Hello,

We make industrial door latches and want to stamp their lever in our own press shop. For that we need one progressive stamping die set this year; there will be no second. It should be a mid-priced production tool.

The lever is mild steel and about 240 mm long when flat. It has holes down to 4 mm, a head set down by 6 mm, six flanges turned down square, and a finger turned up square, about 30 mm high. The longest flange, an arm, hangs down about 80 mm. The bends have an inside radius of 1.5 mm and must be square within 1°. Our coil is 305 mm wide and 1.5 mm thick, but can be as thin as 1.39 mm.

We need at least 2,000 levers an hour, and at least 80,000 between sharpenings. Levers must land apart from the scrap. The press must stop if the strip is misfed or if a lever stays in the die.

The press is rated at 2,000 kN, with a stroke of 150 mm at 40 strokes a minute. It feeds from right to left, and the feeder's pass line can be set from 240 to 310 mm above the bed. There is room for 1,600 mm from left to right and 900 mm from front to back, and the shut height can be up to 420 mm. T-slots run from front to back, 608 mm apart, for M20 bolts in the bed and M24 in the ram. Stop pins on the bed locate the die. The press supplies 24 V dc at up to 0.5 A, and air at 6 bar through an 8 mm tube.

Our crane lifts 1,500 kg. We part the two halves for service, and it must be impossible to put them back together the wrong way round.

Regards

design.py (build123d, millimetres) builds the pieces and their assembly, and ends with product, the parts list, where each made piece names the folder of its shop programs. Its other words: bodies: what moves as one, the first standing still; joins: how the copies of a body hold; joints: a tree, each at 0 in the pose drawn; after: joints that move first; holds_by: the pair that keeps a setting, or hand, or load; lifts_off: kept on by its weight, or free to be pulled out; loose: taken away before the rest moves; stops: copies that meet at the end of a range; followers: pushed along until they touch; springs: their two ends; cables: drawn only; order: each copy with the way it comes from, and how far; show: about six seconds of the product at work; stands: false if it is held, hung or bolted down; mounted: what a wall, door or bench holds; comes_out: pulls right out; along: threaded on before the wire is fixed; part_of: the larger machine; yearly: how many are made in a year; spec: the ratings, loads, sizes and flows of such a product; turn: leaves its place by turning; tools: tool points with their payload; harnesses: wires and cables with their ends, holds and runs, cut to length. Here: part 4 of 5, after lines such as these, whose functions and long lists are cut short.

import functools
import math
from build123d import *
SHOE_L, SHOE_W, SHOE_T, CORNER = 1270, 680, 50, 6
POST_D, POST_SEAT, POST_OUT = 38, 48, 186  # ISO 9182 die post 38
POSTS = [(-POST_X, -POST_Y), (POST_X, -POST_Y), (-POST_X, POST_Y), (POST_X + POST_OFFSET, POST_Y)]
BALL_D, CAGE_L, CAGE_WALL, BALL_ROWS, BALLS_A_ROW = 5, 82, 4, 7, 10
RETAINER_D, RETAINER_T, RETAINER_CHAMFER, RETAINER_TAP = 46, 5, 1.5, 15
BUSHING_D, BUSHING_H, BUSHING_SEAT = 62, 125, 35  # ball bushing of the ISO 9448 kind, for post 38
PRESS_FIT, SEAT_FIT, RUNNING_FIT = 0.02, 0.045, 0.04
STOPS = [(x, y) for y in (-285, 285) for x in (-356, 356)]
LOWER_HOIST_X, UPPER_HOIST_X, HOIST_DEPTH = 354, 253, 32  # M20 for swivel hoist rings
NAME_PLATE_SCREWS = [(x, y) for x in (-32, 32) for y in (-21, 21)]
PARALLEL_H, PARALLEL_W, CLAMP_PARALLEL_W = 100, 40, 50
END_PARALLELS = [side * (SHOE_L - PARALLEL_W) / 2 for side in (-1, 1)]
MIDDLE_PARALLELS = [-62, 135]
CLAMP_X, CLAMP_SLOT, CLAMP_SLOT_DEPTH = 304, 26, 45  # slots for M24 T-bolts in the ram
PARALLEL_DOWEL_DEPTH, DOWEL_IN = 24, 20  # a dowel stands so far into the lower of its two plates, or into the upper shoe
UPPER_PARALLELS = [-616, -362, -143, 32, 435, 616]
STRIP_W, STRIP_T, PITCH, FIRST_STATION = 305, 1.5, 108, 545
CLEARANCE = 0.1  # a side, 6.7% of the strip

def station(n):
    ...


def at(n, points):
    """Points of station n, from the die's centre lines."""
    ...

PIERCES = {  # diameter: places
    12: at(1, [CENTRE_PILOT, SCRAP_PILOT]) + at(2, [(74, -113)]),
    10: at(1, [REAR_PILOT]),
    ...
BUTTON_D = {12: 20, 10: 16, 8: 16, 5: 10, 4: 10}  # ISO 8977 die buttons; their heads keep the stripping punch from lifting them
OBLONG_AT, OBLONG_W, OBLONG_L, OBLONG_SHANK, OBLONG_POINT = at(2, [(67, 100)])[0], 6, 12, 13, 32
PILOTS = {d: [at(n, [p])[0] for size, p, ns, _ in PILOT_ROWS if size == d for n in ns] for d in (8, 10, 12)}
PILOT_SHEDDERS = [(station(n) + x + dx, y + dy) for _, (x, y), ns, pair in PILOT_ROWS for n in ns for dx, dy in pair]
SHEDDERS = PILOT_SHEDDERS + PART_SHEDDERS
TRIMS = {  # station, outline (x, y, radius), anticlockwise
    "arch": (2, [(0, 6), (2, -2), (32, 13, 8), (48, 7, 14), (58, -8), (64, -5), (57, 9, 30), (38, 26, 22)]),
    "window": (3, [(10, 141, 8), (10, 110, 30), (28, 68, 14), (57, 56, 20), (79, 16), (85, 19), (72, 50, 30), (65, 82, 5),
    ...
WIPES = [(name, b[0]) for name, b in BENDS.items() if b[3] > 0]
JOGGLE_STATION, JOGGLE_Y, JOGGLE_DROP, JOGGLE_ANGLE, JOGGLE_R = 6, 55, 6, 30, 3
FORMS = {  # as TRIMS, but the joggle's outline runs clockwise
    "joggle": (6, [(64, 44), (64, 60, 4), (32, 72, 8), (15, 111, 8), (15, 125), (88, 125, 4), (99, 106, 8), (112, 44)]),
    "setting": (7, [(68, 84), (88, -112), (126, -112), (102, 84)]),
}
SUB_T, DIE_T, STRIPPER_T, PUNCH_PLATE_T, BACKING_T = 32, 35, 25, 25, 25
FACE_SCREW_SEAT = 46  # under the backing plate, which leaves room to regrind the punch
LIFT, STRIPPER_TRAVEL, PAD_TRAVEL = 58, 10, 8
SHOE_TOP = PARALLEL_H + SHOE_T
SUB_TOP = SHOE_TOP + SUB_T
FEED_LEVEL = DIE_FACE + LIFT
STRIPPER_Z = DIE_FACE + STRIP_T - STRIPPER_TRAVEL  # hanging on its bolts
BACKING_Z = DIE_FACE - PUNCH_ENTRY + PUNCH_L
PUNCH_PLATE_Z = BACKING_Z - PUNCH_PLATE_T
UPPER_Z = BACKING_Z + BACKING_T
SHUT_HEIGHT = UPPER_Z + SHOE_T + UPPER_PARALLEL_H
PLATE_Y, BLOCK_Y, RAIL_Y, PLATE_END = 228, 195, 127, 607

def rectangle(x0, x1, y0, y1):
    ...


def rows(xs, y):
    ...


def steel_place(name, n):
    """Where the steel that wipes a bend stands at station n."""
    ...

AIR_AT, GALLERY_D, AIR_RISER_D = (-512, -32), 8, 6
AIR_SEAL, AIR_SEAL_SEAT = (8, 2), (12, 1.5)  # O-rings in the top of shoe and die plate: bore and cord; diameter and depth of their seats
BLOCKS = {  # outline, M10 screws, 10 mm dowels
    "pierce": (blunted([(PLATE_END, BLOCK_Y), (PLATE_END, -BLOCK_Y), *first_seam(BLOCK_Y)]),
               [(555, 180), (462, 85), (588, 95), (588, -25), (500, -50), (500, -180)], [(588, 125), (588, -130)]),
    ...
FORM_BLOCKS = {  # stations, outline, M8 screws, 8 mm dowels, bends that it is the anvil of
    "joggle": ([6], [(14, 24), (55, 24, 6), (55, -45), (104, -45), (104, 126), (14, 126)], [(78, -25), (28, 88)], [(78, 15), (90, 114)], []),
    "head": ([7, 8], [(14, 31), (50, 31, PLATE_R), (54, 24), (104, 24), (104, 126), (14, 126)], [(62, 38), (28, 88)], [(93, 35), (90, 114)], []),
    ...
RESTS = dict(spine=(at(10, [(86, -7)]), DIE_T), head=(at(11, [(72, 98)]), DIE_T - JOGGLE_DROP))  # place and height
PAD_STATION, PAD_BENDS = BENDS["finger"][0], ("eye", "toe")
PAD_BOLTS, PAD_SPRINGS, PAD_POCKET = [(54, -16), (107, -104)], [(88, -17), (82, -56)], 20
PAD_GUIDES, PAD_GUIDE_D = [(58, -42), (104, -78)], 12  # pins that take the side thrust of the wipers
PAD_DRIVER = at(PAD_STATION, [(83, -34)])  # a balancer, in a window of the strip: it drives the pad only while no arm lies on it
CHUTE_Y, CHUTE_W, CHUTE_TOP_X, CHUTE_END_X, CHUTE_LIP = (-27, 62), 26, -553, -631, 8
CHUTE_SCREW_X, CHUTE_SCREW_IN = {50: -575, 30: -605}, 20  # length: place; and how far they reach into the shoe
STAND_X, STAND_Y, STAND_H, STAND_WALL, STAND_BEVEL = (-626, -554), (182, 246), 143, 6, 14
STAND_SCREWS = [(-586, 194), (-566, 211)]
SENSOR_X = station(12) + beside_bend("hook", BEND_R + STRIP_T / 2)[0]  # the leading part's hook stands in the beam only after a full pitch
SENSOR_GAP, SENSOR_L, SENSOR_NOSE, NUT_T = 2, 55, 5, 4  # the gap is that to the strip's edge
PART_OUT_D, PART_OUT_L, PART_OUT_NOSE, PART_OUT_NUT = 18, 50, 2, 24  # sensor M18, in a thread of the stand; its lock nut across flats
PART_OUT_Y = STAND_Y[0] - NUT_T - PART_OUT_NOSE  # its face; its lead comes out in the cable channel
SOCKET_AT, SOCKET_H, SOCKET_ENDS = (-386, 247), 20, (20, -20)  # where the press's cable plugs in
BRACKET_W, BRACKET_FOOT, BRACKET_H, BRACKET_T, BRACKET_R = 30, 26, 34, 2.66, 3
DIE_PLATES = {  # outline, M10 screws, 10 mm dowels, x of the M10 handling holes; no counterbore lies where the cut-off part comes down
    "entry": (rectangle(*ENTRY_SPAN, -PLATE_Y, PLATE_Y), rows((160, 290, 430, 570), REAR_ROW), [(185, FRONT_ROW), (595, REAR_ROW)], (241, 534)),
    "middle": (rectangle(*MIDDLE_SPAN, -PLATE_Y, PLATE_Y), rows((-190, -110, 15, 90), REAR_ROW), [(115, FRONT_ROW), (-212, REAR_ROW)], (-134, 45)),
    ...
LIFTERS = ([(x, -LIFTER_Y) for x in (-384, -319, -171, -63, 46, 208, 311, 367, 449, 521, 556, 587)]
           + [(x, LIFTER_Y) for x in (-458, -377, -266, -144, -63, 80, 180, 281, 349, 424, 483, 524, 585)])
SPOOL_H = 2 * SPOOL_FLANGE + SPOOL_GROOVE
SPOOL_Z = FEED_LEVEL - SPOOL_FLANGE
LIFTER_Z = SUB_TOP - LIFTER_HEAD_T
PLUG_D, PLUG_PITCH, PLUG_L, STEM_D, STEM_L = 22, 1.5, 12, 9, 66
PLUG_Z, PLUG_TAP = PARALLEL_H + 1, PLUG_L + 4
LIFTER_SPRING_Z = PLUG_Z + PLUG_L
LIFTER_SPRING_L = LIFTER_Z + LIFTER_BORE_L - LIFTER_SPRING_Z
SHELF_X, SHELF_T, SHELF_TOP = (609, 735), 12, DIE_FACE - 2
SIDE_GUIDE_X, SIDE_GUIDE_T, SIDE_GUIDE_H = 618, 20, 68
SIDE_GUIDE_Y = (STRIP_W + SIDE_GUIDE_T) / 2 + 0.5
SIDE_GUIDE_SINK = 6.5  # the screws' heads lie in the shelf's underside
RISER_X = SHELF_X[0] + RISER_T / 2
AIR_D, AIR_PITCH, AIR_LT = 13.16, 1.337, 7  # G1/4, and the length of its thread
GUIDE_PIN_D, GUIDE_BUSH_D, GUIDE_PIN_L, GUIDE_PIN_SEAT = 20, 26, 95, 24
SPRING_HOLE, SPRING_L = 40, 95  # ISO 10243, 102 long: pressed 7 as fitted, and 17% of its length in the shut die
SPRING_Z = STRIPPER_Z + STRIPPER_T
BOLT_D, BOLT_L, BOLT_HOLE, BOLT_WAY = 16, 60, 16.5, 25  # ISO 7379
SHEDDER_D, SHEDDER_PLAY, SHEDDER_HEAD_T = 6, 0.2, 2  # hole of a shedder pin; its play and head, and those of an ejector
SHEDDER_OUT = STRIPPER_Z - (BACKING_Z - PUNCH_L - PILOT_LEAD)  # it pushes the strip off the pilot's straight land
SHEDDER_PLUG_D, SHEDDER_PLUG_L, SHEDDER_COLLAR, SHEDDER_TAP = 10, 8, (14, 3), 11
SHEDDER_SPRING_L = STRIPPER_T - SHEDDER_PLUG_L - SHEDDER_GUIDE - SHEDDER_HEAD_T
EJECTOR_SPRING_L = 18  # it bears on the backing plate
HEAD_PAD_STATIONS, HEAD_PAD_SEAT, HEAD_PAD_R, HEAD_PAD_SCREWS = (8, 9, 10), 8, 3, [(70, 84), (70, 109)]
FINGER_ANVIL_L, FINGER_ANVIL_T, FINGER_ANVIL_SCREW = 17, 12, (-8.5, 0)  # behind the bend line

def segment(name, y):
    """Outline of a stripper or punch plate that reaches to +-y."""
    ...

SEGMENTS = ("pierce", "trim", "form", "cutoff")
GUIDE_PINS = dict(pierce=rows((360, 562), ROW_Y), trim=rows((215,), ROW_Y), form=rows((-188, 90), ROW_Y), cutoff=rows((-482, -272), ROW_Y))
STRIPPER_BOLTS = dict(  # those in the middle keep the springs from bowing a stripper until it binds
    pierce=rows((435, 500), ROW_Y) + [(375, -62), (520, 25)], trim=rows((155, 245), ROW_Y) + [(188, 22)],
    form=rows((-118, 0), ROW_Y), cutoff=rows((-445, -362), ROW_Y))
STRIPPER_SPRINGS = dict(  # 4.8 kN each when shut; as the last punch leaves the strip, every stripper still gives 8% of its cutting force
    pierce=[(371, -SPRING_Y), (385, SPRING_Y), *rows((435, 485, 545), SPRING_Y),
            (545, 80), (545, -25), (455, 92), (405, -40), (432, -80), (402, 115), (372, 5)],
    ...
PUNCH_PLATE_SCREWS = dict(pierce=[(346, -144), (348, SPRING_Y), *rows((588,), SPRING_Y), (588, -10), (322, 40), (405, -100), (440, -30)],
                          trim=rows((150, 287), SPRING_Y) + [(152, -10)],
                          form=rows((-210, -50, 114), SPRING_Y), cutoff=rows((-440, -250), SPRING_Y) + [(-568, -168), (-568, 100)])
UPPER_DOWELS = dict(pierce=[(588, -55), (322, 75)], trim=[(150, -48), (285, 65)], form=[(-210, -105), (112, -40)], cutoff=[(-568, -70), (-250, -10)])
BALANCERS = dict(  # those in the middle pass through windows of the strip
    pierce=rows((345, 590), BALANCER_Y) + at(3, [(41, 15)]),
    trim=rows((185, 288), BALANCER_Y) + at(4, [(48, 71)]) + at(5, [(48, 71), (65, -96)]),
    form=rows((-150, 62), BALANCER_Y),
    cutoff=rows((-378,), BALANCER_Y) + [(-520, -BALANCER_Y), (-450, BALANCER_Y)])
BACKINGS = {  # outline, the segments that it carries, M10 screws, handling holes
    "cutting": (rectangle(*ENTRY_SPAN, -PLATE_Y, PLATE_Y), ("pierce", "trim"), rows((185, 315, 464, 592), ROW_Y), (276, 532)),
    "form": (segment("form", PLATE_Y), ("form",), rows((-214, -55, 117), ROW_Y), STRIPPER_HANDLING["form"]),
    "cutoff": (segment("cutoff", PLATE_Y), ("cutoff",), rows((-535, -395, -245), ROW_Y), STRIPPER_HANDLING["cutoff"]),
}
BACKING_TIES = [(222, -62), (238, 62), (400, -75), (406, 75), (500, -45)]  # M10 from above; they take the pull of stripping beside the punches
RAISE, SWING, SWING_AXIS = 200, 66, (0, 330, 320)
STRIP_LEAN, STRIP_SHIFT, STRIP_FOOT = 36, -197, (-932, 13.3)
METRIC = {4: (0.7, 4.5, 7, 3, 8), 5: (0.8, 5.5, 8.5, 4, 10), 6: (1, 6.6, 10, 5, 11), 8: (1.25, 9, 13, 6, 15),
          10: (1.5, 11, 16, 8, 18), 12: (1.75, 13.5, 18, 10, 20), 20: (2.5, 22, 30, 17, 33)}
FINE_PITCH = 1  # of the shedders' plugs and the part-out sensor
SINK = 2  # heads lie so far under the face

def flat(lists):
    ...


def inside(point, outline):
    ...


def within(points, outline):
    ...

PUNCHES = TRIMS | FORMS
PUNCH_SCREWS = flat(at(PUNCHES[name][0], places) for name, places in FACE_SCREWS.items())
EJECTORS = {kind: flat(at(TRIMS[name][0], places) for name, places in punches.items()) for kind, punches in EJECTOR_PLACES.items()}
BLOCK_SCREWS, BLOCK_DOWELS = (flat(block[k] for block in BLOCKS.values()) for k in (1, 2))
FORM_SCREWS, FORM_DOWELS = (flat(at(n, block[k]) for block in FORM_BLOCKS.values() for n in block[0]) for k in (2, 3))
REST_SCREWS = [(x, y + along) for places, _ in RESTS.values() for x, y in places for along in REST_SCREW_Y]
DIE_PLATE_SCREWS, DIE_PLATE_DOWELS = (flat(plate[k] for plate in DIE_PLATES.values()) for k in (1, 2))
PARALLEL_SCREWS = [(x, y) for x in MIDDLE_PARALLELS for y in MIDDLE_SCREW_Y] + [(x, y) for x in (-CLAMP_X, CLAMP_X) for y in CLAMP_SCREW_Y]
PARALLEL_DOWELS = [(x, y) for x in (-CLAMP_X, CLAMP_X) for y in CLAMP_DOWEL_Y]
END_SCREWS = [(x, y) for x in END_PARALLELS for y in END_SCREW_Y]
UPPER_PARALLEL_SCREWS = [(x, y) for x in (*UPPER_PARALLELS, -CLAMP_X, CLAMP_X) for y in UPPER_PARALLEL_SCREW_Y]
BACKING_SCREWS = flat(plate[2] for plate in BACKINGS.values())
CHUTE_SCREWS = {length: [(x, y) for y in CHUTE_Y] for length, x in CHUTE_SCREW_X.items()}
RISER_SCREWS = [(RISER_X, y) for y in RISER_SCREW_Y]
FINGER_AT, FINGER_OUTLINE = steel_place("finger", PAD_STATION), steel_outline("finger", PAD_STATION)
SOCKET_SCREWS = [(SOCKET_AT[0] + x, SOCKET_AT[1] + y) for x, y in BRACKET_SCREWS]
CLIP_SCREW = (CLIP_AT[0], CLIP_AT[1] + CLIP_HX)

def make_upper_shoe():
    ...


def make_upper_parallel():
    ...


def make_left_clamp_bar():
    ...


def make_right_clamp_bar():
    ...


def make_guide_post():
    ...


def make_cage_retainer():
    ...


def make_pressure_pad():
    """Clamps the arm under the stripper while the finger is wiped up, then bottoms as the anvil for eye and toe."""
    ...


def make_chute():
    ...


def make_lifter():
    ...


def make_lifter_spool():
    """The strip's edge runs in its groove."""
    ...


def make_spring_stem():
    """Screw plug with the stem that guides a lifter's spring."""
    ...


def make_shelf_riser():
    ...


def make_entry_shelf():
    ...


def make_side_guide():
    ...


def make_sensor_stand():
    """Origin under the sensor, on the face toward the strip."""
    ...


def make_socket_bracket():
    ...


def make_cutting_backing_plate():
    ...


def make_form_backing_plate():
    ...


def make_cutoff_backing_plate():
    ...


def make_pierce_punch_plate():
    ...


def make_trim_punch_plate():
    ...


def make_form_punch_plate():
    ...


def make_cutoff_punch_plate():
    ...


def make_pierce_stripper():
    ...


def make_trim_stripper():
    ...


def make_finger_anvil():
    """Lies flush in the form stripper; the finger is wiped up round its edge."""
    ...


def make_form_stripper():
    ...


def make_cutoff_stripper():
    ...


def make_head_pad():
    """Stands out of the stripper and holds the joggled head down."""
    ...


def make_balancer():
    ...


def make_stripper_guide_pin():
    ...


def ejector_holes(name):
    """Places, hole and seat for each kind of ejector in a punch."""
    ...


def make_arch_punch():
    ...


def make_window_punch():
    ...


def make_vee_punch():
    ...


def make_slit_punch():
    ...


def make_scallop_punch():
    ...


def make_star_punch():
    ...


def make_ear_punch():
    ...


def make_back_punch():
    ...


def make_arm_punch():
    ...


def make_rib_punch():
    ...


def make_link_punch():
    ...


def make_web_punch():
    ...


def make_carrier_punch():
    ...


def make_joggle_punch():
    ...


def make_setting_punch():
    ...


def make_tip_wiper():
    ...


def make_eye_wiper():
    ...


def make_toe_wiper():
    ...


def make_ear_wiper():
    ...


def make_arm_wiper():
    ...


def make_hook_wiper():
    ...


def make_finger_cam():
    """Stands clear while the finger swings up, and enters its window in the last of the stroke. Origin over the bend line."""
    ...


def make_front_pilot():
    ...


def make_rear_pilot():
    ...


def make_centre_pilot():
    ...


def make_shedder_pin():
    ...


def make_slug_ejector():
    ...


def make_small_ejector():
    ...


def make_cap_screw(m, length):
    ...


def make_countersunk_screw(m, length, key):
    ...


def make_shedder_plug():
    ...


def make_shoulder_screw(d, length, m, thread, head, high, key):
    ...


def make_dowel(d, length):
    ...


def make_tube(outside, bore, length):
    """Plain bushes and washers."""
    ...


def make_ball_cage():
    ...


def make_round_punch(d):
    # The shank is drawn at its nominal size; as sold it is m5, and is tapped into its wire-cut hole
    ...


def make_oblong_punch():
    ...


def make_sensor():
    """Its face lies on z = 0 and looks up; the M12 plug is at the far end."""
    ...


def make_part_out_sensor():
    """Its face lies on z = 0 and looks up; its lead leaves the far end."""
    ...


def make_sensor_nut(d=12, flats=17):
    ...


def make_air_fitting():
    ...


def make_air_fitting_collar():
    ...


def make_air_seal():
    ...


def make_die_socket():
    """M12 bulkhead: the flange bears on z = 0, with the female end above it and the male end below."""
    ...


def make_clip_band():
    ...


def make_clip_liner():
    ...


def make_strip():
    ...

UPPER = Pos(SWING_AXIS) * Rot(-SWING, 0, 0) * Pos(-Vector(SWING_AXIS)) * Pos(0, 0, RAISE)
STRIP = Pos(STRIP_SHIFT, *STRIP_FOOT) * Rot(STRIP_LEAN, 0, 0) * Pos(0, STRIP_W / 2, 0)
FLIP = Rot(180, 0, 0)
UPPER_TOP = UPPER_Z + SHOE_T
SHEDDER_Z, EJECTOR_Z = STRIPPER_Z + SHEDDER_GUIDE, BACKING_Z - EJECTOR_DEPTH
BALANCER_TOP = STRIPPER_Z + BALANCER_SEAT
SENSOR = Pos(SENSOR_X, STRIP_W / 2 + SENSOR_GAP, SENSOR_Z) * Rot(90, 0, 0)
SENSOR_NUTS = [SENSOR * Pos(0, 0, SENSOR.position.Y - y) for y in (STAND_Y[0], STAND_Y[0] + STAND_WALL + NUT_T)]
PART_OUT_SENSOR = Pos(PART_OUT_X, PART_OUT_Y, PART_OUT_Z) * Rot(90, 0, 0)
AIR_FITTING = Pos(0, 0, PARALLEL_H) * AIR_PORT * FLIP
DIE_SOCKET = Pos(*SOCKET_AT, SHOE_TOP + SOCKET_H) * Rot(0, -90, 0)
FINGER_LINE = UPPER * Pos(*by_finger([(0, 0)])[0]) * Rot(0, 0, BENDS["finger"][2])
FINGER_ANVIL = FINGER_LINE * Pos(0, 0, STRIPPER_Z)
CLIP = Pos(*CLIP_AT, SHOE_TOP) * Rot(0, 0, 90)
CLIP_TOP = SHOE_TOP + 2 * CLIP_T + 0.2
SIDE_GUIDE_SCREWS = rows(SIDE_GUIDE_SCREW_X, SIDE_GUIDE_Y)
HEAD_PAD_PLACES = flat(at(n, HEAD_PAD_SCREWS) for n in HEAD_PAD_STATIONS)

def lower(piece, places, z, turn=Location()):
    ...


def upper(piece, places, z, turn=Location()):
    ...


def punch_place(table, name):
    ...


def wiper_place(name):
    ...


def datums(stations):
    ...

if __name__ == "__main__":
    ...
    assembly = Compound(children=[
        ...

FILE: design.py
        Pos(station(PAD_STATION), 0, SUB_TOP + PAD_TRAVEL) * make_pressure_pad(),  # Pressure pad-1
        *lower(make_shoulder_screw(12, 40, 10, 16, 18, 9, 6), at(PAD_STATION, PAD_BOLTS), SUB_TOP + PAD_TRAVEL, FLIP),  # Pad bolt
        *lower(make_dowel(PAD_GUIDE_D, 60), at(PAD_STATION, PAD_GUIDES), SHOE_TOP),  # Pad guide pin
        *lower(make_tube(24, 13.1, SUB_T + PAD_TRAVEL + PAD_POCKET), at(PAD_STATION, PAD_SPRINGS), SHOE_TOP),  # Pad spring
        *lower(make_chute(), [(CHUTE_TOP_X, y) for y in CHUTE_Y], SHOE_TOP),  # Chute
        *lower(make_cap_screw(8, 50), CHUTE_SCREWS[50], SHOE_TOP + 50 - CHUTE_SCREW_IN),  # Long chute screw
        *lower(make_cap_screw(8, 30), CHUTE_SCREWS[30], SHOE_TOP + 30 - CHUTE_SCREW_IN),  # Short chute screw

        *lower(make_lifter(), LIFTERS, LIFTER_Z),  # Lifter
        *lower(make_lifter_spool(), LIFTERS, SPOOL_Z),  # Lifter spool
        *lower(make_cap_screw(8, 20), LIFTERS, SPOOL_Z + SPOOL_H),  # Spool screw
        *lower(make_tube(12, 9.6, LIFTER_SPRING_L), LIFTERS, LIFTER_SPRING_Z),  # Lifter spring
        *lower(make_spring_stem(), LIFTERS, PLUG_Z),  # Spring stem

        Pos(RISER_X, 0, SHOE_TOP) * make_shelf_riser(),  # Shelf riser-1
        Pos(SHELF_X[0], 0, SHELF_TOP - SHELF_T) * make_entry_shelf(),  # Entry shelf-1
        *lower(make_countersunk_screw(10, 80, 6), RISER_SCREWS, SHELF_TOP),  # Shelf screw
        *lower(make_side_guide(), rows([SIDE_GUIDE_X], SIDE_GUIDE_Y), SHELF_TOP),  # Side guide
        *lower(make_cap_screw(6, 20), SIDE_GUIDE_SCREWS, SHELF_TOP - SHELF_T + SIDE_GUIDE_SINK, FLIP),  # Side guide screw
        Pos(SENSOR_X, STAND_Y[0], SHOE_TOP) * make_sensor_stand(),  # Sensor stand-1
        *lower(make_cap_screw(8, 55), STAND_SCREWS, PARALLEL_H + 8 + SINK, FLIP),  # Stand screw
        SENSOR * make_sensor(),  # Misfeed sensor-1
        *[place * make_sensor_nut() for place in SENSOR_NUTS],  # Sensor nut
        PART_OUT_SENSOR * make_part_out_sensor(),  # Part-out sensor-1
        PART_OUT_SENSOR * Pos(0, 0, PART_OUT_Y - STAND_Y[0]) * make_sensor_nut(PART_OUT_D, PART_OUT_NUT),  # Part-out sensor nut-1
        AIR_FITTING * make_air_fitting(),  # Air fitting-1
        AIR_FITTING * make_air_fitting_collar(),  # Air fitting collar-1
        *[Pos(*AIR_AT, top - AIR_SEAL_SEAT[1] / 2) * make_air_seal() for top in (SHOE_TOP, SUB_TOP)],  # Air seal
        Pos(*SOCKET_AT, SHOE_TOP) * make_socket_bracket(),  # Socket bracket-1
        *lower(make_cap_screw(5, 12), SOCKET_SCREWS, SHOE_TOP + BRACKET_T),  # Bracket screw
        DIE_SOCKET * make_die_socket(),  # Die socket-1
        DIE_SOCKET * Pos(0, 0, -BRACKET_T - NUT_T) * make_sensor_nut(),  # Socket nut-1
        CLIP * make_clip_band(),  # Clip band-1
        CLIP * make_clip_liner(),  # Clip liner-1
        Pos(*CLIP_SCREW, CLIP_TOP) * make_tube(10, 5.3, 1),  # Clip washer-1
        Pos(*CLIP_SCREW, CLIP_TOP + 1) * make_cap_screw(5, 12),  # Clip screw-1

        UPPER * Pos(0, 0, UPPER_Z) * make_upper_shoe(),  # Upper shoe-1
        *upper(make_upper_parallel(), [(x, 0) for x in UPPER_PARALLELS], UPPER_TOP),  # Upper parallel
        UPPER * Pos(-CLAMP_X, 0, UPPER_TOP) * make_left_clamp_bar(),  # Left clamp bar-1
        UPPER * Pos(CLAMP_X, 0, UPPER_TOP) * make_right_clamp_bar(),  # Right clamp bar-1
        *upper(make_cap_screw(10, 25), UPPER_PARALLEL_SCREWS, SHUT_HEIGHT - 10 - SINK),  # Upper parallel screw
        *upper(make_guide_post(), POSTS, UPPER_Z - POST_OUT),  # Guide post
        *upper(make_ball_cage(), POSTS, UPPER_Z - POST_OUT),  # Ball cage
        *upper(make_cage_retainer(), POSTS, UPPER_Z - POST_OUT, FLIP),  # Cage retainer
        *upper(make_countersunk_screw(6, 16, 4), POSTS, UPPER_Z - POST_OUT - RETAINER_T, FLIP),  # Retainer screw

        UPPER * Pos(0, 0, BACKING_Z) * make_cutting_backing_plate(),  # Cutting backing plate-1
        UPPER * Pos(0, 0, BACKING_Z) * make_form_backing_plate(),  # Form backing plate-1
        UPPER * Pos(0, 0, BACKING_Z) * make_cutoff_backing_plate(),  # Cutoff backing plate-1
        *upper(make_cap_screw(10, 30), BACKING_SCREWS, BACKING_Z + 10 + SINK, FLIP),  # Backing plate screw
        *upper(make_cap_screw(10, 55), BACKING_TIES, UPPER_TOP - 10 - SINK),  # Backing top screw
        UPPER * Pos(0, 0, PUNCH_PLATE_Z) * make_pierce_punch_plate(),  # Pierce punch plate-1
        UPPER * Pos(0, 0, PUNCH_PLATE_Z) * make_trim_punch_plate(),  # Trim punch plate-1
        UPPER * Pos(0, 0, PUNCH_PLATE_Z) * make_form_punch_plate(),  # Form punch plate-1
        UPPER * Pos(0, 0, PUNCH_PLATE_Z) * make_cutoff_punch_plate(),  # Cutoff punch plate-1
        *upper(make_cap_screw(10, 30), flat(PUNCH_PLATE_SCREWS.values()), PUNCH_PLATE_Z + 10 + SINK, FLIP),  # Punch plate screw
        *upper(make_dowel(12, 60), flat(UPPER_DOWELS.values()), UPPER_Z + DOWEL_IN, FLIP),  # Punch plate dowel
        *upper(make_round_punch(12), PIERCES[12], BACKING_Z),  # Round punch 12
        *upper(make_round_punch(10), PIERCES[10], BACKING_Z),  # Round punch 10
        *upper(make_round_punch(8), PIERCES[8], BACKING_Z),  # Round punch 8
        *upper(make_round_punch(5), PIERCES[5], BACKING_Z),  # Round punch 5
        *upper(make_round_punch(4), PIERCES[4], BACKING_Z),  # Round punch 4
        UPPER * Pos(*OBLONG_AT, BACKING_Z) * make_oblong_punch(),  # Oblong punch-1
        *upper(make_front_pilot(), PILOTS[8], BACKING_Z),  # Front pilot
        *upper(make_rear_pilot(), PILOTS[10], BACKING_Z),  # Rear pilot
        *upper(make_centre_pilot(), PILOTS[12], BACKING_Z),  # Centre pilot
        punch_place(TRIMS, "arch") * make_arch_punch(),  # Arch punch-1
        punch_place(TRIMS, "window") * make_window_punch(),  # Window punch-1
        punch_place(TRIMS, "vee") * make_vee_punch(),  # Vee punch-1
        punch_place(TRIMS, "slit") * make_slit_punch(),  # Slit punch-1
        punch_place(TRIMS, "scallop") * make_scallop_punch(),  # Scallop punch-1
        punch_place(TRIMS, "star") * make_star_punch(),  # Star punch-1
        punch_place(TRIMS, "ear") * make_ear_punch(),  # Ear punch-1
        punch_place(TRIMS, "back") * make_back_punch(),  # Back punch-1
        punch_place(TRIMS, "arm") * make_arm_punch(),  # Arm punch-1
        punch_place(TRIMS, "rib") * make_rib_punch(),  # Rib punch-1
        punch_place(TRIMS, "link") * make_link_punch(),  # Link punch-1
        punch_place(TRIMS, "web") * make_web_punch(),  # Web punch-1
        punch_place(TRIMS, "carrier") * make_carrier_punch(),  # Carrier punch-1
        punch_place(FORMS, "joggle") * make_joggle_punch(),  # Joggle punch-1
        punch_place(FORMS, "setting") * make_setting_punch(),  # Setting punch-1
        wiper_place("tip") * make_tip_wiper(),  # Tip wiper-1
        wiper_place("eye") * make_eye_wiper(),  # Eye wiper-1
        wiper_place("toe") * make_toe_wiper(),  # Toe wiper-1
        wiper_place("ear") * make_ear_wiper(),  # Ear wiper-1
        wiper_place("arm") * make_arm_wiper(),  # Arm wiper-1
        wiper_place("hook") * make_hook_wiper(),  # Hook wiper-1
        FINGER_LINE * Pos(0, 0, BACKING_Z) * make_finger_cam(),  # Finger cam-1
        *upper(make_cap_screw(6, 60), PUNCH_SCREWS, BACKING_Z - FACE_SCREW_SEAT, FLIP),  # Punch screw
        *upper(make_slug_ejector(), EJECTORS["slug"], EJECTOR_Z),  # Slug ejector
        *upper(make_tube(10, 8, EJECTOR_SPRING_L), EJECTORS["slug"], EJECTOR_Z + SHEDDER_HEAD_T),  # Ejector spring
        *upper(make_small_ejector(), EJECTORS["small"], EJECTOR_Z),  # Small ejector
        *upper(make_tube(6, 4.6, EJECTOR_SPRING_L), EJECTORS["small"], EJECTOR_Z + SHEDDER_HEAD_T),  # Small ejector spring

        UPPER * Pos(0, 0, STRIPPER_Z) * make_pierce_stripper(),  # Pierce stripper-1
        UPPER * Pos(0, 0, STRIPPER_Z) * make_trim_stripper(),  # Trim stripper-1
        UPPER * Pos(0, 0, STRIPPER_Z) * make_form_stripper(),  # Form stripper-1
        UPPER * Pos(0, 0, STRIPPER_Z) * make_cutoff_stripper(),  # Cutoff stripper-1
        *upper(make_stripper_guide_pin(), flat(GUIDE_PINS.values()), UPPER_Z - GUIDE_PIN_L),  # Stripper guide pin
        *upper(make_tube(GUIDE_BUSH_D + PRESS_FIT, GUIDE_PIN_D, STRIPPER_T), flat(GUIDE_PINS.values()), STRIPPER_Z),  # Stripper bush
        *upper(make_shoulder_screw(BOLT_D, BOLT_L, 12, 18, 24, 11, 8), flat(STRIPPER_BOLTS.values()), STRIPPER_Z + STRIPPER_T),  # Stripper bolt
        *upper(make_tube(38.4, 21, SPRING_L), flat(STRIPPER_SPRINGS.values()), SPRING_Z),  # Stripper spring
        *upper(make_shedder_pin(), SHEDDERS, SHEDDER_Z),  # Shedder pin
        *upper(make_tube(7, 5.8, SHEDDER_SPRING_L), SHEDDERS, SHEDDER_Z + SHEDDER_HEAD_T),  # Shedder spring
        *upper(make_shedder_plug(), SHEDDERS, STRIPPER_Z + STRIPPER_T),  # Shedder plug
        *upper(make_head_pad(), datums(HEAD_PAD_STATIONS), STRIPPER_Z - JOGGLE_DROP),  # Head pad
        *upper(make_cap_screw(5, 20), HEAD_PAD_PLACES, STRIPPER_Z + STRIPPER_T - 5 - SINK),  # Head pad screw
        FINGER_ANVIL * make_finger_anvil(),  # Finger anvil-1
        FINGER_ANVIL * Pos(*FINGER_ANVIL_SCREW, 5 + SINK) * FLIP * make_cap_screw(5, 16),  # Finger anvil screw-1
        *upper(make_balancer(), flat(BALANCERS.values()), BALANCER_TOP, FLIP),  # Balancer
        *upper(make_balancer(), PAD_DRIVER, BALANCER_TOP, FLIP),  # Pad driver

        STRIP * make_strip(),  # Strip-1
    ])


# ---------------------------------------------------------------- product
def names(piece, places, outline=None):
    """The copies of a piece that stand at these places, or those of them inside an outline."""
    return [f"{piece}-{k}" for k, place in enumerate(places, 1) if outline is None or inside(place, outline)]


def one(piece):
    return f"{piece.capitalize()}-1"


def swung(x, y, z):
    return list((UPPER * Pos(x, y, z)).position)


def made(material, finish, *pieces):
    return {p.capitalize(): {"folder": p.lower().replace(" ", "_"), "material": material, "finish": finish} for p in pieces}


def bought(name, material, finish, *pieces, **more):
    return {p: {"bought": name, "material": material, "finish": finish, **more} for p in pieces}


def thread(male, d, pitch, z0, z1, x=0, y=0):
    return {"male": male, "d": d, "pitch": pitch, "from": [x, y, z0], "to": [x, y, z1]}


def hoist_threads(x):
    return [{"male": False, "d": 20, "pitch": METRIC[20][0], "from": [*mouth, SHOE_T / 2], "to": [*end, SHOE_T / 2]}
            for mouth, end in zip(rows((-x, x), SHOE_W / 2), rows((-x, x), SHOE_W / 2 - HOIST_DEPTH))]


def put(copies, way, travel):
    return {"put": copies, "from": way, "travel": travel}


SHOE_GREY, TOOL_GREY, GUIDE_GREY = "#d9d7d8 ground steel", "#a3b7c0 steel", "#bcd6c6 ground steel"
BLOCK_NAMES = {name: f"{name} rail" if " " in name else f"{name} die block" for name in BLOCKS}
PILOT_NAMES = {8: "Front pilot", 10: "Rear pilot", 12: "Centre pilot"}
CLIP_NAME = "P-clip 9 mm, band 12 wide, rubber-lined steel, M5"
FITTING_NAME = "push-in pneumatic fitting G1/4, 8 mm tube, straight, 10 bar"
PATCH = "with locking patch"  # DIN 267-28, where each stroke jars a screw
SCREWS = {  # cap screws of class 12.9
    "ISO4762 M12x55": ["Parallel screw", "Stop post screw"], "ISO4762 M12x60": ["End parallel screw"],
    "ISO4762 M10x25": ["Upper parallel screw"], "ISO4762 M10x30": ["Key screw", "Backing plate screw", "Punch plate screw"],
    "ISO4762 M10x40": ["Die plate screw", "Die block screw"], "ISO4762 M10x55": ["Backing top screw"],
    "ISO4762 M8x30": ["Short chute screw"], "ISO4762 M8x35": ["Form steel screw", "Rest screw"], "ISO4762 M8x50": ["Long chute screw"],
    "ISO4762 M8x55": ["Stand screw"], f"ISO4762 M8x60 {PATCH}": ["Carrier guide screw"], "ISO4762 M6x20": ["Side guide screw"],
    "ISO4762 M5x12": ["Bracket screw", "Clip screw"], "ISO7089 M5": ["Clip washer"], "ISO10642 M10x80": ["Shelf screw"], "ISO7380 M4x8": ["Name plate screw"],
    f"ISO4762 M8x20 {PATCH}": ["Spool screw"], f"ISO4762 M6x60 {PATCH}": ["Punch screw"], f"ISO4762 M5x20 {PATCH}": ["Head pad screw"],
    f"ISO10642 M6x16 {PATCH}": ["Retainer screw"], f"ISO4762 M5x16 {PATCH}": ["Finger anvil screw"],
}
BLACK_SCREWS = ("Spool screw", "Long chute screw", "Short chute screw", "Backing plate screw")
pieces = {
    **made("mild steel S235", SHOE_GREY, "lower shoe", "upper shoe"),
    **made("mild steel S235", TOOL_GREY, "end parallel", "middle parallel", "clamp parallel", "shedding parallel", "upper parallel", "left clamp bar",
           "right clamp bar", "shelf riser", "entry shelf", "sensor stand", "socket bracket", "chute"),
    **made("steel C45", TOOL_GREY, "stop post", "locating key"),
    **made("stainless steel 304", TOOL_GREY, "name plate"),
    **made("bearing steel 100Cr6", GUIDE_GREY, "guide post", "guide bushing"),
    **made("steel C45", GUIDE_GREY, "cage retainer"),
    **made("alloy steel 42CrMo4", TOOL_GREY, *[f"{n} die plate" for n in DIE_PLATES], *[f"{n} backing plate" for n in BACKINGS],
           *[f"{n} punch plate" for n in SEGMENTS], *[f"{n} stripper" for n in SEGMENTS], *[n for n in BLOCK_NAMES.values() if "rail" in n],
           *[f"{n} rest" for n in RESTS], "side guide", "pressure pad", "head pad"),
    **made("tool steel D2", TOOL_GREY, *[n for n in BLOCK_NAMES.values() if "block" in n], *[f"{n} steel" for n in (*FORM_BLOCKS, "finger")],
           *[f"{n} punch" for n in PUNCHES], *[f"{n} wiper" for n, _ in WIPES], "finger anvil"),
    **made("tool steel O1", TOOL_GREY, "carrier guide"),
    **made("tool steel O1", "ground steel", *PILOT_NAMES.values(), "stripper guide pin"),
    **made("tool steel O1", "blackened steel", "shedder pin", "slug ejector", "small ejector"),
    **made("bronze CuAl10", "#f5b383 bronze", "lifter"),
    **made("tool steel O1", "#f5b383 tempered steel", "lifter spool"),
    **made("free-cutting steel 11SMnPb30", "steel", "spring stem"),
    **made("tool steel O1", "ground steel", "balancer"),
    **made("tool steel D2", TOOL_GREY, "finger cam"),
    **{piece: {"bought": name, "finish": "blackened steel" if piece in BLACK_SCREWS else TOOL_GREY} for name, users in SCREWS.items() for piece in users},
    **bought("hardened dowel pin 10 m6 x 40, steel, ISO 8734", "hardened steel, 60 HRC", "ground steel", "Parallel dowel", "Die plate dowel", grams=24.7),
    **bought("hardened dowel pin 10 m6 x 40 with pull thread, steel, ISO 8735", "hardened steel, 60 HRC", "ground steel", "Die block dowel", grams=22),
    **bought("hardened dowel pin 8 m6 x 40 with pull thread, steel, ISO 8735", "hardened steel, 60 HRC", "ground steel", "Form steel dowel", grams=14.3),
    **bought("hardened dowel pin 12 m6 x 60, steel, ISO 8734", "hardened steel, 60 HRC", "ground steel", "Punch plate dowel", "Pad guide pin", grams=53.3),
    **bought("ball cage for die post 38, 38 x 48 x 82, balls 5", "aluminium, bearing steel balls", "#0a0af0 anodised aluminium", "Ball cage", grams=145),
    **{f"Round punch {d}": {"bought": f"headed punch {d} x 63, ISO 8020, 62 HRC", "material": "high-speed steel M2", "finish": "ground steel"} for d in PIERCES},
    **{f"Die button {d}": {"bought": f"headed die button {d + 2 * CLEARANCE} x {BUTTON_D[d]} n5 x 35, ISO 8977, hardened to 62 HRC and ground",
                           "material": "high-speed steel M2", "finish": "ground steel"} for d in PIERCES},
    **bought("headed punch 13 x 63, oblong point 6 x 12, key flat, ISO 8020, 62 HRC", "high-speed steel M2", "ground steel", "Oblong punch"),
    **bought("stripper guide bush 20 x 26 n5 x 25, hardened and ground, bronze-plated bore", "hardened steel, 60 HRC", TOOL_GREY, "Stripper bush", grams=42.5),
    **bought(f"shoulder screw 16 x 60, M12, ISO 7379, 12.9, {PATCH}", "alloy steel 12.9", "blackened steel", "Stripper bolt", grams=143,
             threads=[thread(True, 12, 1.75, -4, -18)]),
    **bought(f"shoulder screw 12 x 40, M10, ISO 7379, 12.9, {PATCH}", "alloy steel 12.9", "blackened steel", "Pad bolt", grams=60,
             threads=[thread(True, 10, 1.5, -3, -16)]),
    **bought(f"screw plug DIN908 M10x1, steel, hexagon socket 5, {PATCH}", "mild steel S235", "zinc steel", "Shedder plug", grams=7.3,
             threads=[thread(True, SHEDDER_PLUG_D, FINE_PITCH, -1.5 * FINE_PITCH, -SHEDDER_PLUG_L)]),
    **bought("die spring extra heavy duty, ISO 10243, hole 40, rod 20, 102 long, 281 N/mm", "spring steel", "blackened steel", "Stripper spring", grams=420),
    **bought("die spring heavy duty, hole 25, rod 12.5, 64 long, 123 N/mm", "spring steel", "blackened steel", "Pad spring", grams=77.4),
    **bought("compression spring 1.2 x 12, 200 long, 0.32 N/mm", "spring steel", "steel", "Lifter spring", grams=16.5),
    **bought("compression spring 0.6 x 7, 14 long, 1.26 N/mm", "spring steel", "steel", "Shedder spring", grams=0.3),
    **bought("compression spring 1 x 10, 25 long, 2.8 N/mm", "spring steel", "steel", "Ejector spring", grams=1.2),
    **bought("compression spring 0.7 x 6, 25 long, 1.37 N/mm", "spring steel", "steel", "Small ejector spring", grams=0.7),
    # The hook's edge lies 35 from the sensor, which is set to see nothing beyond 50.
    **bought("photoelectric sensor M12 x 55, background suppression, 25 to 80 mm, spot 2 mm, PNP 24 V 0.2 A, plug M12", "brass, nickel plated", "nickel",
             "Misfeed sensor", grams=28, threads=[thread(True, 12, 1, -SENSOR_NOSE, -SENSOR_L)]),
    **bought("lock nut M12x1, 17 across flats, 4 thick", "brass, nickel plated", "nickel", "Sensor nut", "Socket nut", grams=4.6,
             threads=[thread(False, 12, 1, 0, NUT_T)]),
    **bought("laser distance sensor M18 x 50, 30 to 300 mm, switching window, 2 ms, class 1, PNP 24 V 0.1 A, with lead", "brass, nickel plated", "nickel",
             "Part-out sensor", grams=55, threads=[thread(True, PART_OUT_D, FINE_PITCH, -PART_OUT_NOSE, -PART_OUT_L)]),
    **bought("lock nut M18x1, 24 across flats, 4 thick", "brass, nickel plated", "nickel", "Part-out sensor nut", grams=8.3,
             threads=[thread(False, PART_OUT_D, FINE_PITCH, 0, NUT_T)]),
    **bought(FITTING_NAME, "brass", "nickel", "Air fitting", grams=22.3, threads=[thread(True, AIR_D, AIR_PITCH, 0, -AIR_LT)]),
    **bought(FITTING_NAME, "pom", "black plastic", "Air fitting collar", grams=0.42),
    "Air seal": {"bought": "ORING 8x2", "material": "rubber NBR", "finish": "black rubber"},
    **bought("bulkhead connector M12 A, 4 pins, female to male, 250 V, 4 A", "brass, nickel plated", "nickel", "Die socket", grams=26,
             threads=[thread(True, 12, 1, 0, SOCKET_ENDS[1])]),
    **bought(CLIP_NAME, "zinc steel", "zinc steel", "Clip band", grams=5.2),
    **bought(CLIP_NAME, "rubber", "black rubber", "Clip liner", grams=1, flexible=True),
    **bought("mild steel strip 305 x 1.5, partly stamped", "steel DC01", "#ff1a1a paint", "Strip", prop=True),
}
pieces["Pad driver"] = dict(pieces["Balancer"])
pieces["Spring stem"]["threads"] = [thread(True, PLUG_D, PLUG_PITCH, 0, PLUG_L)]
pieces["Lower shoe"]["threads"] = hoist_threads(LOWER_HOIST_X) + [thread(False, PLUG_D, PLUG_PITCH, 0, PLUG_TAP, x, y) for x, y in LIFTERS]
pieces["Upper shoe"]["threads"] = hoist_threads(UPPER_HOIST_X)

UP, DOWN = [0, 0, 1], [0, 0, -1]
RAMWARD = [0, math.sin(math.radians(SWING)), math.cos(math.radians(SWING))]  # the upper half's own up
DIEWARD = [-v for v in RAMWARD]
AREAS = {s: segment(s, PLATE_Y) for s in SEGMENTS}
EJECTOR_PIECES = dict(slug=("Slug ejector", "Ejector spring"), small=("Small ejector", "Small ejector spring"))
EJECTOR_UNITS = {f"{kind} ejector {k}": (f"{pin}-{k}", f"{spring}-{k}", place)  # body: pin, spring, place
                 for kind, (pin, spring) in EJECTOR_PIECES.items() for k, place in enumerate(EJECTORS[kind], 1)}


def trims_in(outline):
    return [name for name in TRIMS if inside(at(*TRIMS[name])[0], outline)]


def punch_at(place):
    return one(next(f"{name} punch" for name in TRIMS if inside(place, at(*TRIMS[name]))))


def headed_punches(outline):
    return (flat(names(f"Round punch {d}", PIERCES[d], outline) for d in PIERCES) + names("Oblong punch", [OBLONG_AT], outline)
            + flat(names(PILOT_NAMES[d], PILOTS[d], outline) for d in PILOTS))


def hung_punches(outline):
    """The wipers and the cam inside an outline, and the trim punches there that have no ejector."""
    return ([one(f"{name} punch") for name in trims_in(outline) if not ejector_holes(name)]
            + [one(f"{name} wiper") for name, n in WIPES if inside(steel_place(name, n), outline)] + names("Finger cam", [FINGER_AT], outline))


def needed(steps):
    return [step for step in steps if step.get("put") or step.get("steps")]


def of_segment(piece, table, outline):
    return names(piece, flat(table.values()), outline)


def block_steps(name):
    outline = BLOCKS[name][0]
    steps = [put(flat(names(f"Die button {d}", PIERCES[d], outline) for d in PIERCES), DOWN, 40), put(names("Lifter", LIFTERS, outline), DOWN, 100),
             put(names("Lifter spool", LIFTERS, outline), UP, 10), put(names("Spool screw", LIFTERS, outline), UP, 25)]
    if not needed(steps):
        return [put([one(BLOCK_NAMES[name])], UP, 150)]
    return [{"group": BLOCK_NAMES[name], "steps": [{"put": [one(BLOCK_NAMES[name])]}, *needed(steps)]}, put([f"@{BLOCK_NAMES[name]}"], UP, 150)]


def ejector_steps(name):
    pins, springs, _ = zip(*[unit for unit in EJECTOR_UNITS.values() if inside(unit[2], at(*TRIMS[name]))])
    steps = [{"put": [one(f"{name} punch")]}, put(list(pins), RAMWARD, 75), put(list(springs), RAMWARD, 25)]
    return [{"group": f"{name} punch", "steps": steps}, put([f"@{name} punch"], RAMWARD, 90)]


def punch_plate_steps(name):
    steps = [{"put": [one(f"{name} punch plate")]}, put(headed_punches(AREAS[name]) + hung_punches(AREAS[name]), RAMWARD, 90),
             *flat(ejector_steps(punch) for punch in trims_in(AREAS[name]) if ejector_holes(punch))]
    return [{"group": f"{name} punch plate", "steps": steps}, put([f"@{name} punch plate"], DIEWARD, 90)]


def punch_unit_steps(name):
    outline, carried = BACKINGS[name][:2]
    return [{"group": f"{name} punch unit", "steps": needed([
        {"put": [one(f"{name} backing plate")]},
        put(of_segment("Stripper guide pin", GUIDE_PINS, outline), RAMWARD, 100),
        *flat(punch_plate_steps(s) for s in carried),
        put(of_segment("Punch plate screw", PUNCH_PLATE_SCREWS, outline), DIEWARD, 45),
        put([one(f"{n} punch") for n, (k, shape) in FORMS.items() if inside(at(k, shape)[0], outline)], DIEWARD, 90),
        put(names("Punch screw", PUNCH_SCREWS, outline), DIEWARD, 85)])},
        put([f"@{name} punch unit"], DIEWARD, 200)]


def stripper_steps(name):
    return needed([
        {"put": [one(f"{name} stripper")]},
        put(of_segment("Stripper bush", GUIDE_PINS, AREAS[name]), RAMWARD, 30),
        put(of_segment("Balancer", BALANCERS, AREAS[name]) + names("Pad driver", PAD_DRIVER, AREAS[name]), DIEWARD, 25),
        *[put(names(f"Shedder {part}", SHEDDERS, AREAS[name]), RAMWARD, 30) for part in ("pin", "spring", "plug")],
        *[put(names(piece, [FINGER_AT], AREAS[name]), DIEWARD, 25) for piece in ("Finger anvil", "Finger anvil screw")],
        put(names("Head pad", HEAD_PAD_PLACES[::2], AREAS[name]), DIEWARD, 15),
        put(names("Head pad screw", HEAD_PAD_PLACES, AREAS[name]), RAMWARD, 30)])


def copies_in(steps):
    return flat(copies_in(step["steps"]) if "group" in step else [c for c in step["put"] if c[0] != "@"] for step in steps)


lower_steps = [
    {"put": ["Lower shoe-1"]},
    put(names("Guide bushing", POSTS), UP, 40),
    put(["Air seal-1"], UP, 10),
    {"group": "middle die plate", "steps": [{"put": ["Middle die plate-1"]}, put(["Finger steel-1"], DOWN, 80)]},
    put(["@middle die plate"], UP, 150),
    put([one(f"{n} die plate") for n in DIE_PLATES if n != "middle"], UP, 150),
    put(names("Die plate dowel", DIE_PLATE_DOWELS), UP, 60),
    put(names("Die plate screw", DIE_PLATE_SCREWS), UP, 60),
    put(["Air seal-2"], UP, 10),
    *flat(block_steps(name) for name in BLOCKS),
    put(names("Die block dowel", BLOCK_DOWELS), UP, 60),
    put(names("Die block screw", BLOCK_SCREWS), UP, 60),
    put(["Carrier guide-1", "Spine rest-1", "Head rest-1", *flat(names(f"{n.capitalize()} steel", b[0]) for n, b in FORM_BLOCKS.items())], UP, 120),
    put(names("Form steel dowel", FORM_DOWELS), UP, 60),
    put(["Carrier guide screw-1", *names("Form steel screw", FORM_SCREWS), *names("Rest screw", REST_SCREWS)], UP, 75),
    put(names("Pad guide pin", PAD_GUIDES) + names("Pad spring", PAD_SPRINGS), UP, 80),
    put(["Pressure pad-1"], UP, 60),
    put(names("Pad bolt", PAD_BOLTS), DOWN, 110),
    put(names("Lifter spring", LIFTERS), DOWN, 150),
    put(names("Spring stem", LIFTERS), DOWN, 90),
    {"group": "sensor", "steps": [{"put": ["Sensor stand-1"]}, put(["Misfeed sensor-1"], [0, -1, 0], 40), put(["Sensor nut-1"], [0, -1, 0], 35),
                                  put(["Sensor nut-2"], [0, 1, 0], 70), put(["Part-out sensor-1"], [0, 1, 0], 80),
                                  put(["Part-out sensor nut-1"], [0, -1, 0], 15)]},
    put(["@sensor"], UP, 150),
    put(["Air fitting-1", "Air fitting collar-1"], [0, 1, 0], 15),
    put(["Socket bracket-1"], UP, 80),

    put(["Clip band-1", "Clip liner-1"], UP, 80),
    put(["Clip washer-1"], UP, 80),
    put(["Clip screw-1", *names("Bracket screw", SOCKET_SCREWS)], UP, 80),
    put(["Die socket-1"], [-1, 0, 0], 25), put(["Socket nut-1"], [1, 0, 0], 25),
    put([*names("Stop post", STOPS), *names("Chute", CHUTE_Y), "Shelf riser-1", "Name plate-1"], UP, 150),
    put([*names("Stop post screw", STOPS), *names("Stand screw", STAND_SCREWS)], DOWN, 75),
    put([*names("Long chute screw", CHUTE_Y), *names("Short chute screw", CHUTE_Y)], UP, 85),
    {"group": "entry guide", "steps": [{"put": ["Entry shelf-1"]}, put(["Side guide-1", "Side guide-2"], UP, 20),
                                       put(names("Side guide screw", SIDE_GUIDE_SCREWS), DOWN, 30)]},
    put(["@entry guide"], UP, 100),
    put([*names("Shelf screw", RISER_SCREWS), *names("Name plate screw", NAME_PLATE_SCREWS)], UP, 85),
    put([*names("End parallel", END_PARALLELS), *names("Middle parallel", MIDDLE_PARALLELS), "Clamp parallel-1", "Shedding parallel-1"], DOWN, 30),
    put(names("Parallel dowel", PARALLEL_DOWELS), UP, 75),
    put(names("Parallel screw", PARALLEL_SCREWS), UP, 75),
    put(names("End parallel screw", END_SCREWS), DOWN, 125),
    put(["Locating key-1"], [-1, 0, 0], 20), put(["Key screw-1", "Key screw-2"], [-1, 0, 0], 45),
    put(["Locating key-2"], [1, 0, 0], 20), put(["Key screw-3", "Key screw-4"], [1, 0, 0], 45),
]
upper_steps = [
    {"put": ["Upper shoe-1"]},
    put(names("Guide post", POSTS), DIEWARD, 55),
    put(names("Ball cage", POSTS), DIEWARD, 90),
    put(names("Cage retainer", POSTS), DIEWARD, 10),
    put(names("Retainer screw", POSTS), DIEWARD, 20),
    *flat(punch_unit_steps(name) for name in BACKINGS),
    put(of_segment("Punch plate dowel", UPPER_DOWELS, None), DIEWARD, 75),
    put(names("Backing plate screw", BACKING_SCREWS), DIEWARD, 70),
    put(names("Backing top screw", BACKING_TIES), RAMWARD, 75),
    put(of_segment("Stripper spring", STRIPPER_SPRINGS, None), DIEWARD, 110),
    *flat([{"group": f"{s} stripper", "steps": stripper_steps(s)}, put([f"@{s} stripper"], DIEWARD, 130)] for s in SEGMENTS),
    put(of_segment("Stripper bolt", STRIPPER_BOLTS, None), RAMWARD, 145),
    put([*names("Upper parallel", UPPER_PARALLELS), "Left clamp bar-1", "Right clamp bar-1"], RAMWARD, 20),
    put(names("Upper parallel screw", UPPER_PARALLEL_SCREWS), RAMWARD, 40),
]

shedder_bodies = {f"shedder {k}": [f"Shedder pin-{k}"] for k in range(1, len(SHEDDERS) + 1)}
ejector_bodies = {body: [pin] for body, (pin, *_) in EJECTOR_UNITS.items()}
stripper_bodies = {f"{s} stripper": [c for c in copies_in(stripper_steps(s)) if c not in names("Shedder pin", SHEDDERS)]
                   + of_segment("Stripper bolt", STRIPPER_BOLTS, AREAS[s]) for s in SEGMENTS}
cage_bodies = {f"cage {k}": [f"Ball cage-{k}"] for k in range(1, len(POSTS) + 1)}
lifter_bodies = {f"lifter {k}": [f"Lifter-{k}", f"Lifter spool-{k}", f"Spool screw-{k}"] for k in range(1, len(LIFTERS) + 1)}
riders = stripper_bodies | shedder_bodies | ejector_bodies | cage_bodies


def block_at(place):
    return one(next(BLOCK_NAMES[name] for name, block in BLOCKS.items() if inside(place, block[0])))


def die_plate_at(place):
    return one(next(f"{name} die plate" for name, plate in DIE_PLATES.items() if inside(place, plate[0])))


def stripper_at(place):
    return next(f"{s} stripper" for s in SEGMENTS if inside(place, AREAS[s]))


def steels_under(place):
    """The die blocks, rails and form steels that a shedder pin comes down on when there is no strip."""
    steels = [(one(BLOCK_NAMES[name]), block[0]) for name, block in BLOCKS.items()]
    steels += [(f"{name.capitalize()} steel-{k}", at(n, block[1])) for name, block in FORM_BLOCKS.items() for k, n in enumerate(block[0], 1)]
    rim = [(place[0] + x, place[1] + y) for x, y in rectangle(-SHEDDER_D / 2, SHEDDER_D / 2, -SHEDDER_D / 2, SHEDDER_D / 2)]
    return [copy for copy, outline in steels if within(rim, outline)]


def backing_at(place):
    return one(next(f"{name} backing plate" for name, plate in BACKINGS.items() if inside(place, plate[0])))


def strip_pivot():
    foot, edge = Vector(0, *STRIP_FOOT), Vector(0, -STRIP_W / 2, FEED_LEVEL)
    return list((foot + edge) / 2 + (edge - foot).cross(Vector(1, 0, 0)) / (2 * math.tan(math.radians(STRIP_LEAN / 2))))


CAGE_TRAVEL = POST_OUT - CAGE_L
CAGE_RISE = (SHOE_TOP + BUSHING_H - (UPPER_Z - POST_OUT)) / 2  # half as far as its post runs in the bushing; the lead-in takes 8 off
STROKE, INCHING = 150, 140  # of the press, and its pace in mm/s as the die is tried
TOUCH = LIFT + STRIPPER_TRAVEL  # above the bottom of the stroke, where the strippers meet the lifted strip
PAD_TOUCH = PAD_TRAVEL + STRIPPER_TRAVEL  # and where they bring it down on the pad
STAGES = (TOUCH + SHEDDER_OUT, TOUCH, PAD_TOUCH, STRIPPER_TRAVEL)  # at each of these heights another member begins to move
CUTTING_LOADS = {"pierce": 215000, "notch": 430000, "trim": 500000, "parting": 100000, "web": 45000}  # N: punch outlines x 1.5 mm x 320 N/mm2


def ram_at(height):
    pushed = min(max(TOUCH + SHEDDER_OUT - height, 0), SHEDDER_OUT)  # the strip pushes the shedder pins back
    sunk_by = min(max(PAD_TOUCH - height, 0), PAD_TRAVEL)  # and the pad down; then the strippers rest on it
    return {"ram.slide": height - RAISE, **{cage: max(CAGE_RISE - height / 2, 0) for cage in cage_bodies},
            **{pin: pushed for pin, _ in zip(shedder_bodies, PILOT_SHEDDERS)},
            **{plate: max(STRIPPER_TRAVEL - height, 0) for plate in stripper_bodies}, "pad": -sunk_by}


def stroke(*heights):
    return [{"move": ram_at(b), "seconds": round(abs(b - a) / INCHING, 2), "steady": True} for a, b in zip(heights, heights[1:])]


product = {
    "name": "Progressive stamping die, 12 stations",
    "yearly": 1,  # each die is built singly, for one part
    "part_of": "stamping press",  # which drives it, feeds it and guards it
    "stands": False,
    "mounted": ["Clamp parallel-1", "Shedding parallel-1"],  # bolted to the bolster
    "pieces": pieces,
    "bodies": {"lower die": ["Lower shoe-1"], "upper die": [c for c in copies_in(upper_steps) if c not in flat(riders.values())], **riders,
               **lifter_bodies, "pad": ["Pressure pad-1", *names("Pad bolt", PAD_BOLTS)], "strip": ["Strip-1"]},
    "joins": [
        *[[c, "Lower shoe-1", "press"] for c in names("Guide bushing", POSTS) + names("Die plate dowel", DIE_PLATE_DOWELS) + names("Parallel dowel", PARALLEL_DOWELS)],
        *[[c, die_plate_at(p), "press"] for piece, places in (("Die block dowel", BLOCK_DOWELS), ("Form steel dowel", FORM_DOWELS))
          for c, p in zip(names(piece, places), places)],
        *[[c, "Pierce die block-1", "press"] for d in PIERCES for c in names(f"Die button {d}", PIERCES[d])],
        ["Pad driver-1", "Form stripper-1", "press"], *[[c, "Middle die plate-1", "press"] for c in names("Pad guide pin", PAD_GUIDES)],
        *[[c, "Upper shoe-1", "press"] for c in names("Guide post", POSTS) + of_segment("Punch plate dowel", UPPER_DOWELS, None)],
        *[[c, one(f"{n} backing plate"), "press"] for n, plate in BACKINGS.items() for c in of_segment("Stripper guide pin", GUIDE_PINS, plate[0])],
        *[[c, one(f"{s} stripper"), "press"] for s in SEGMENTS
          for c in of_segment("Stripper bush", GUIDE_PINS, AREAS[s]) + of_segment("Balancer", BALANCERS, AREAS[s])],
    ],
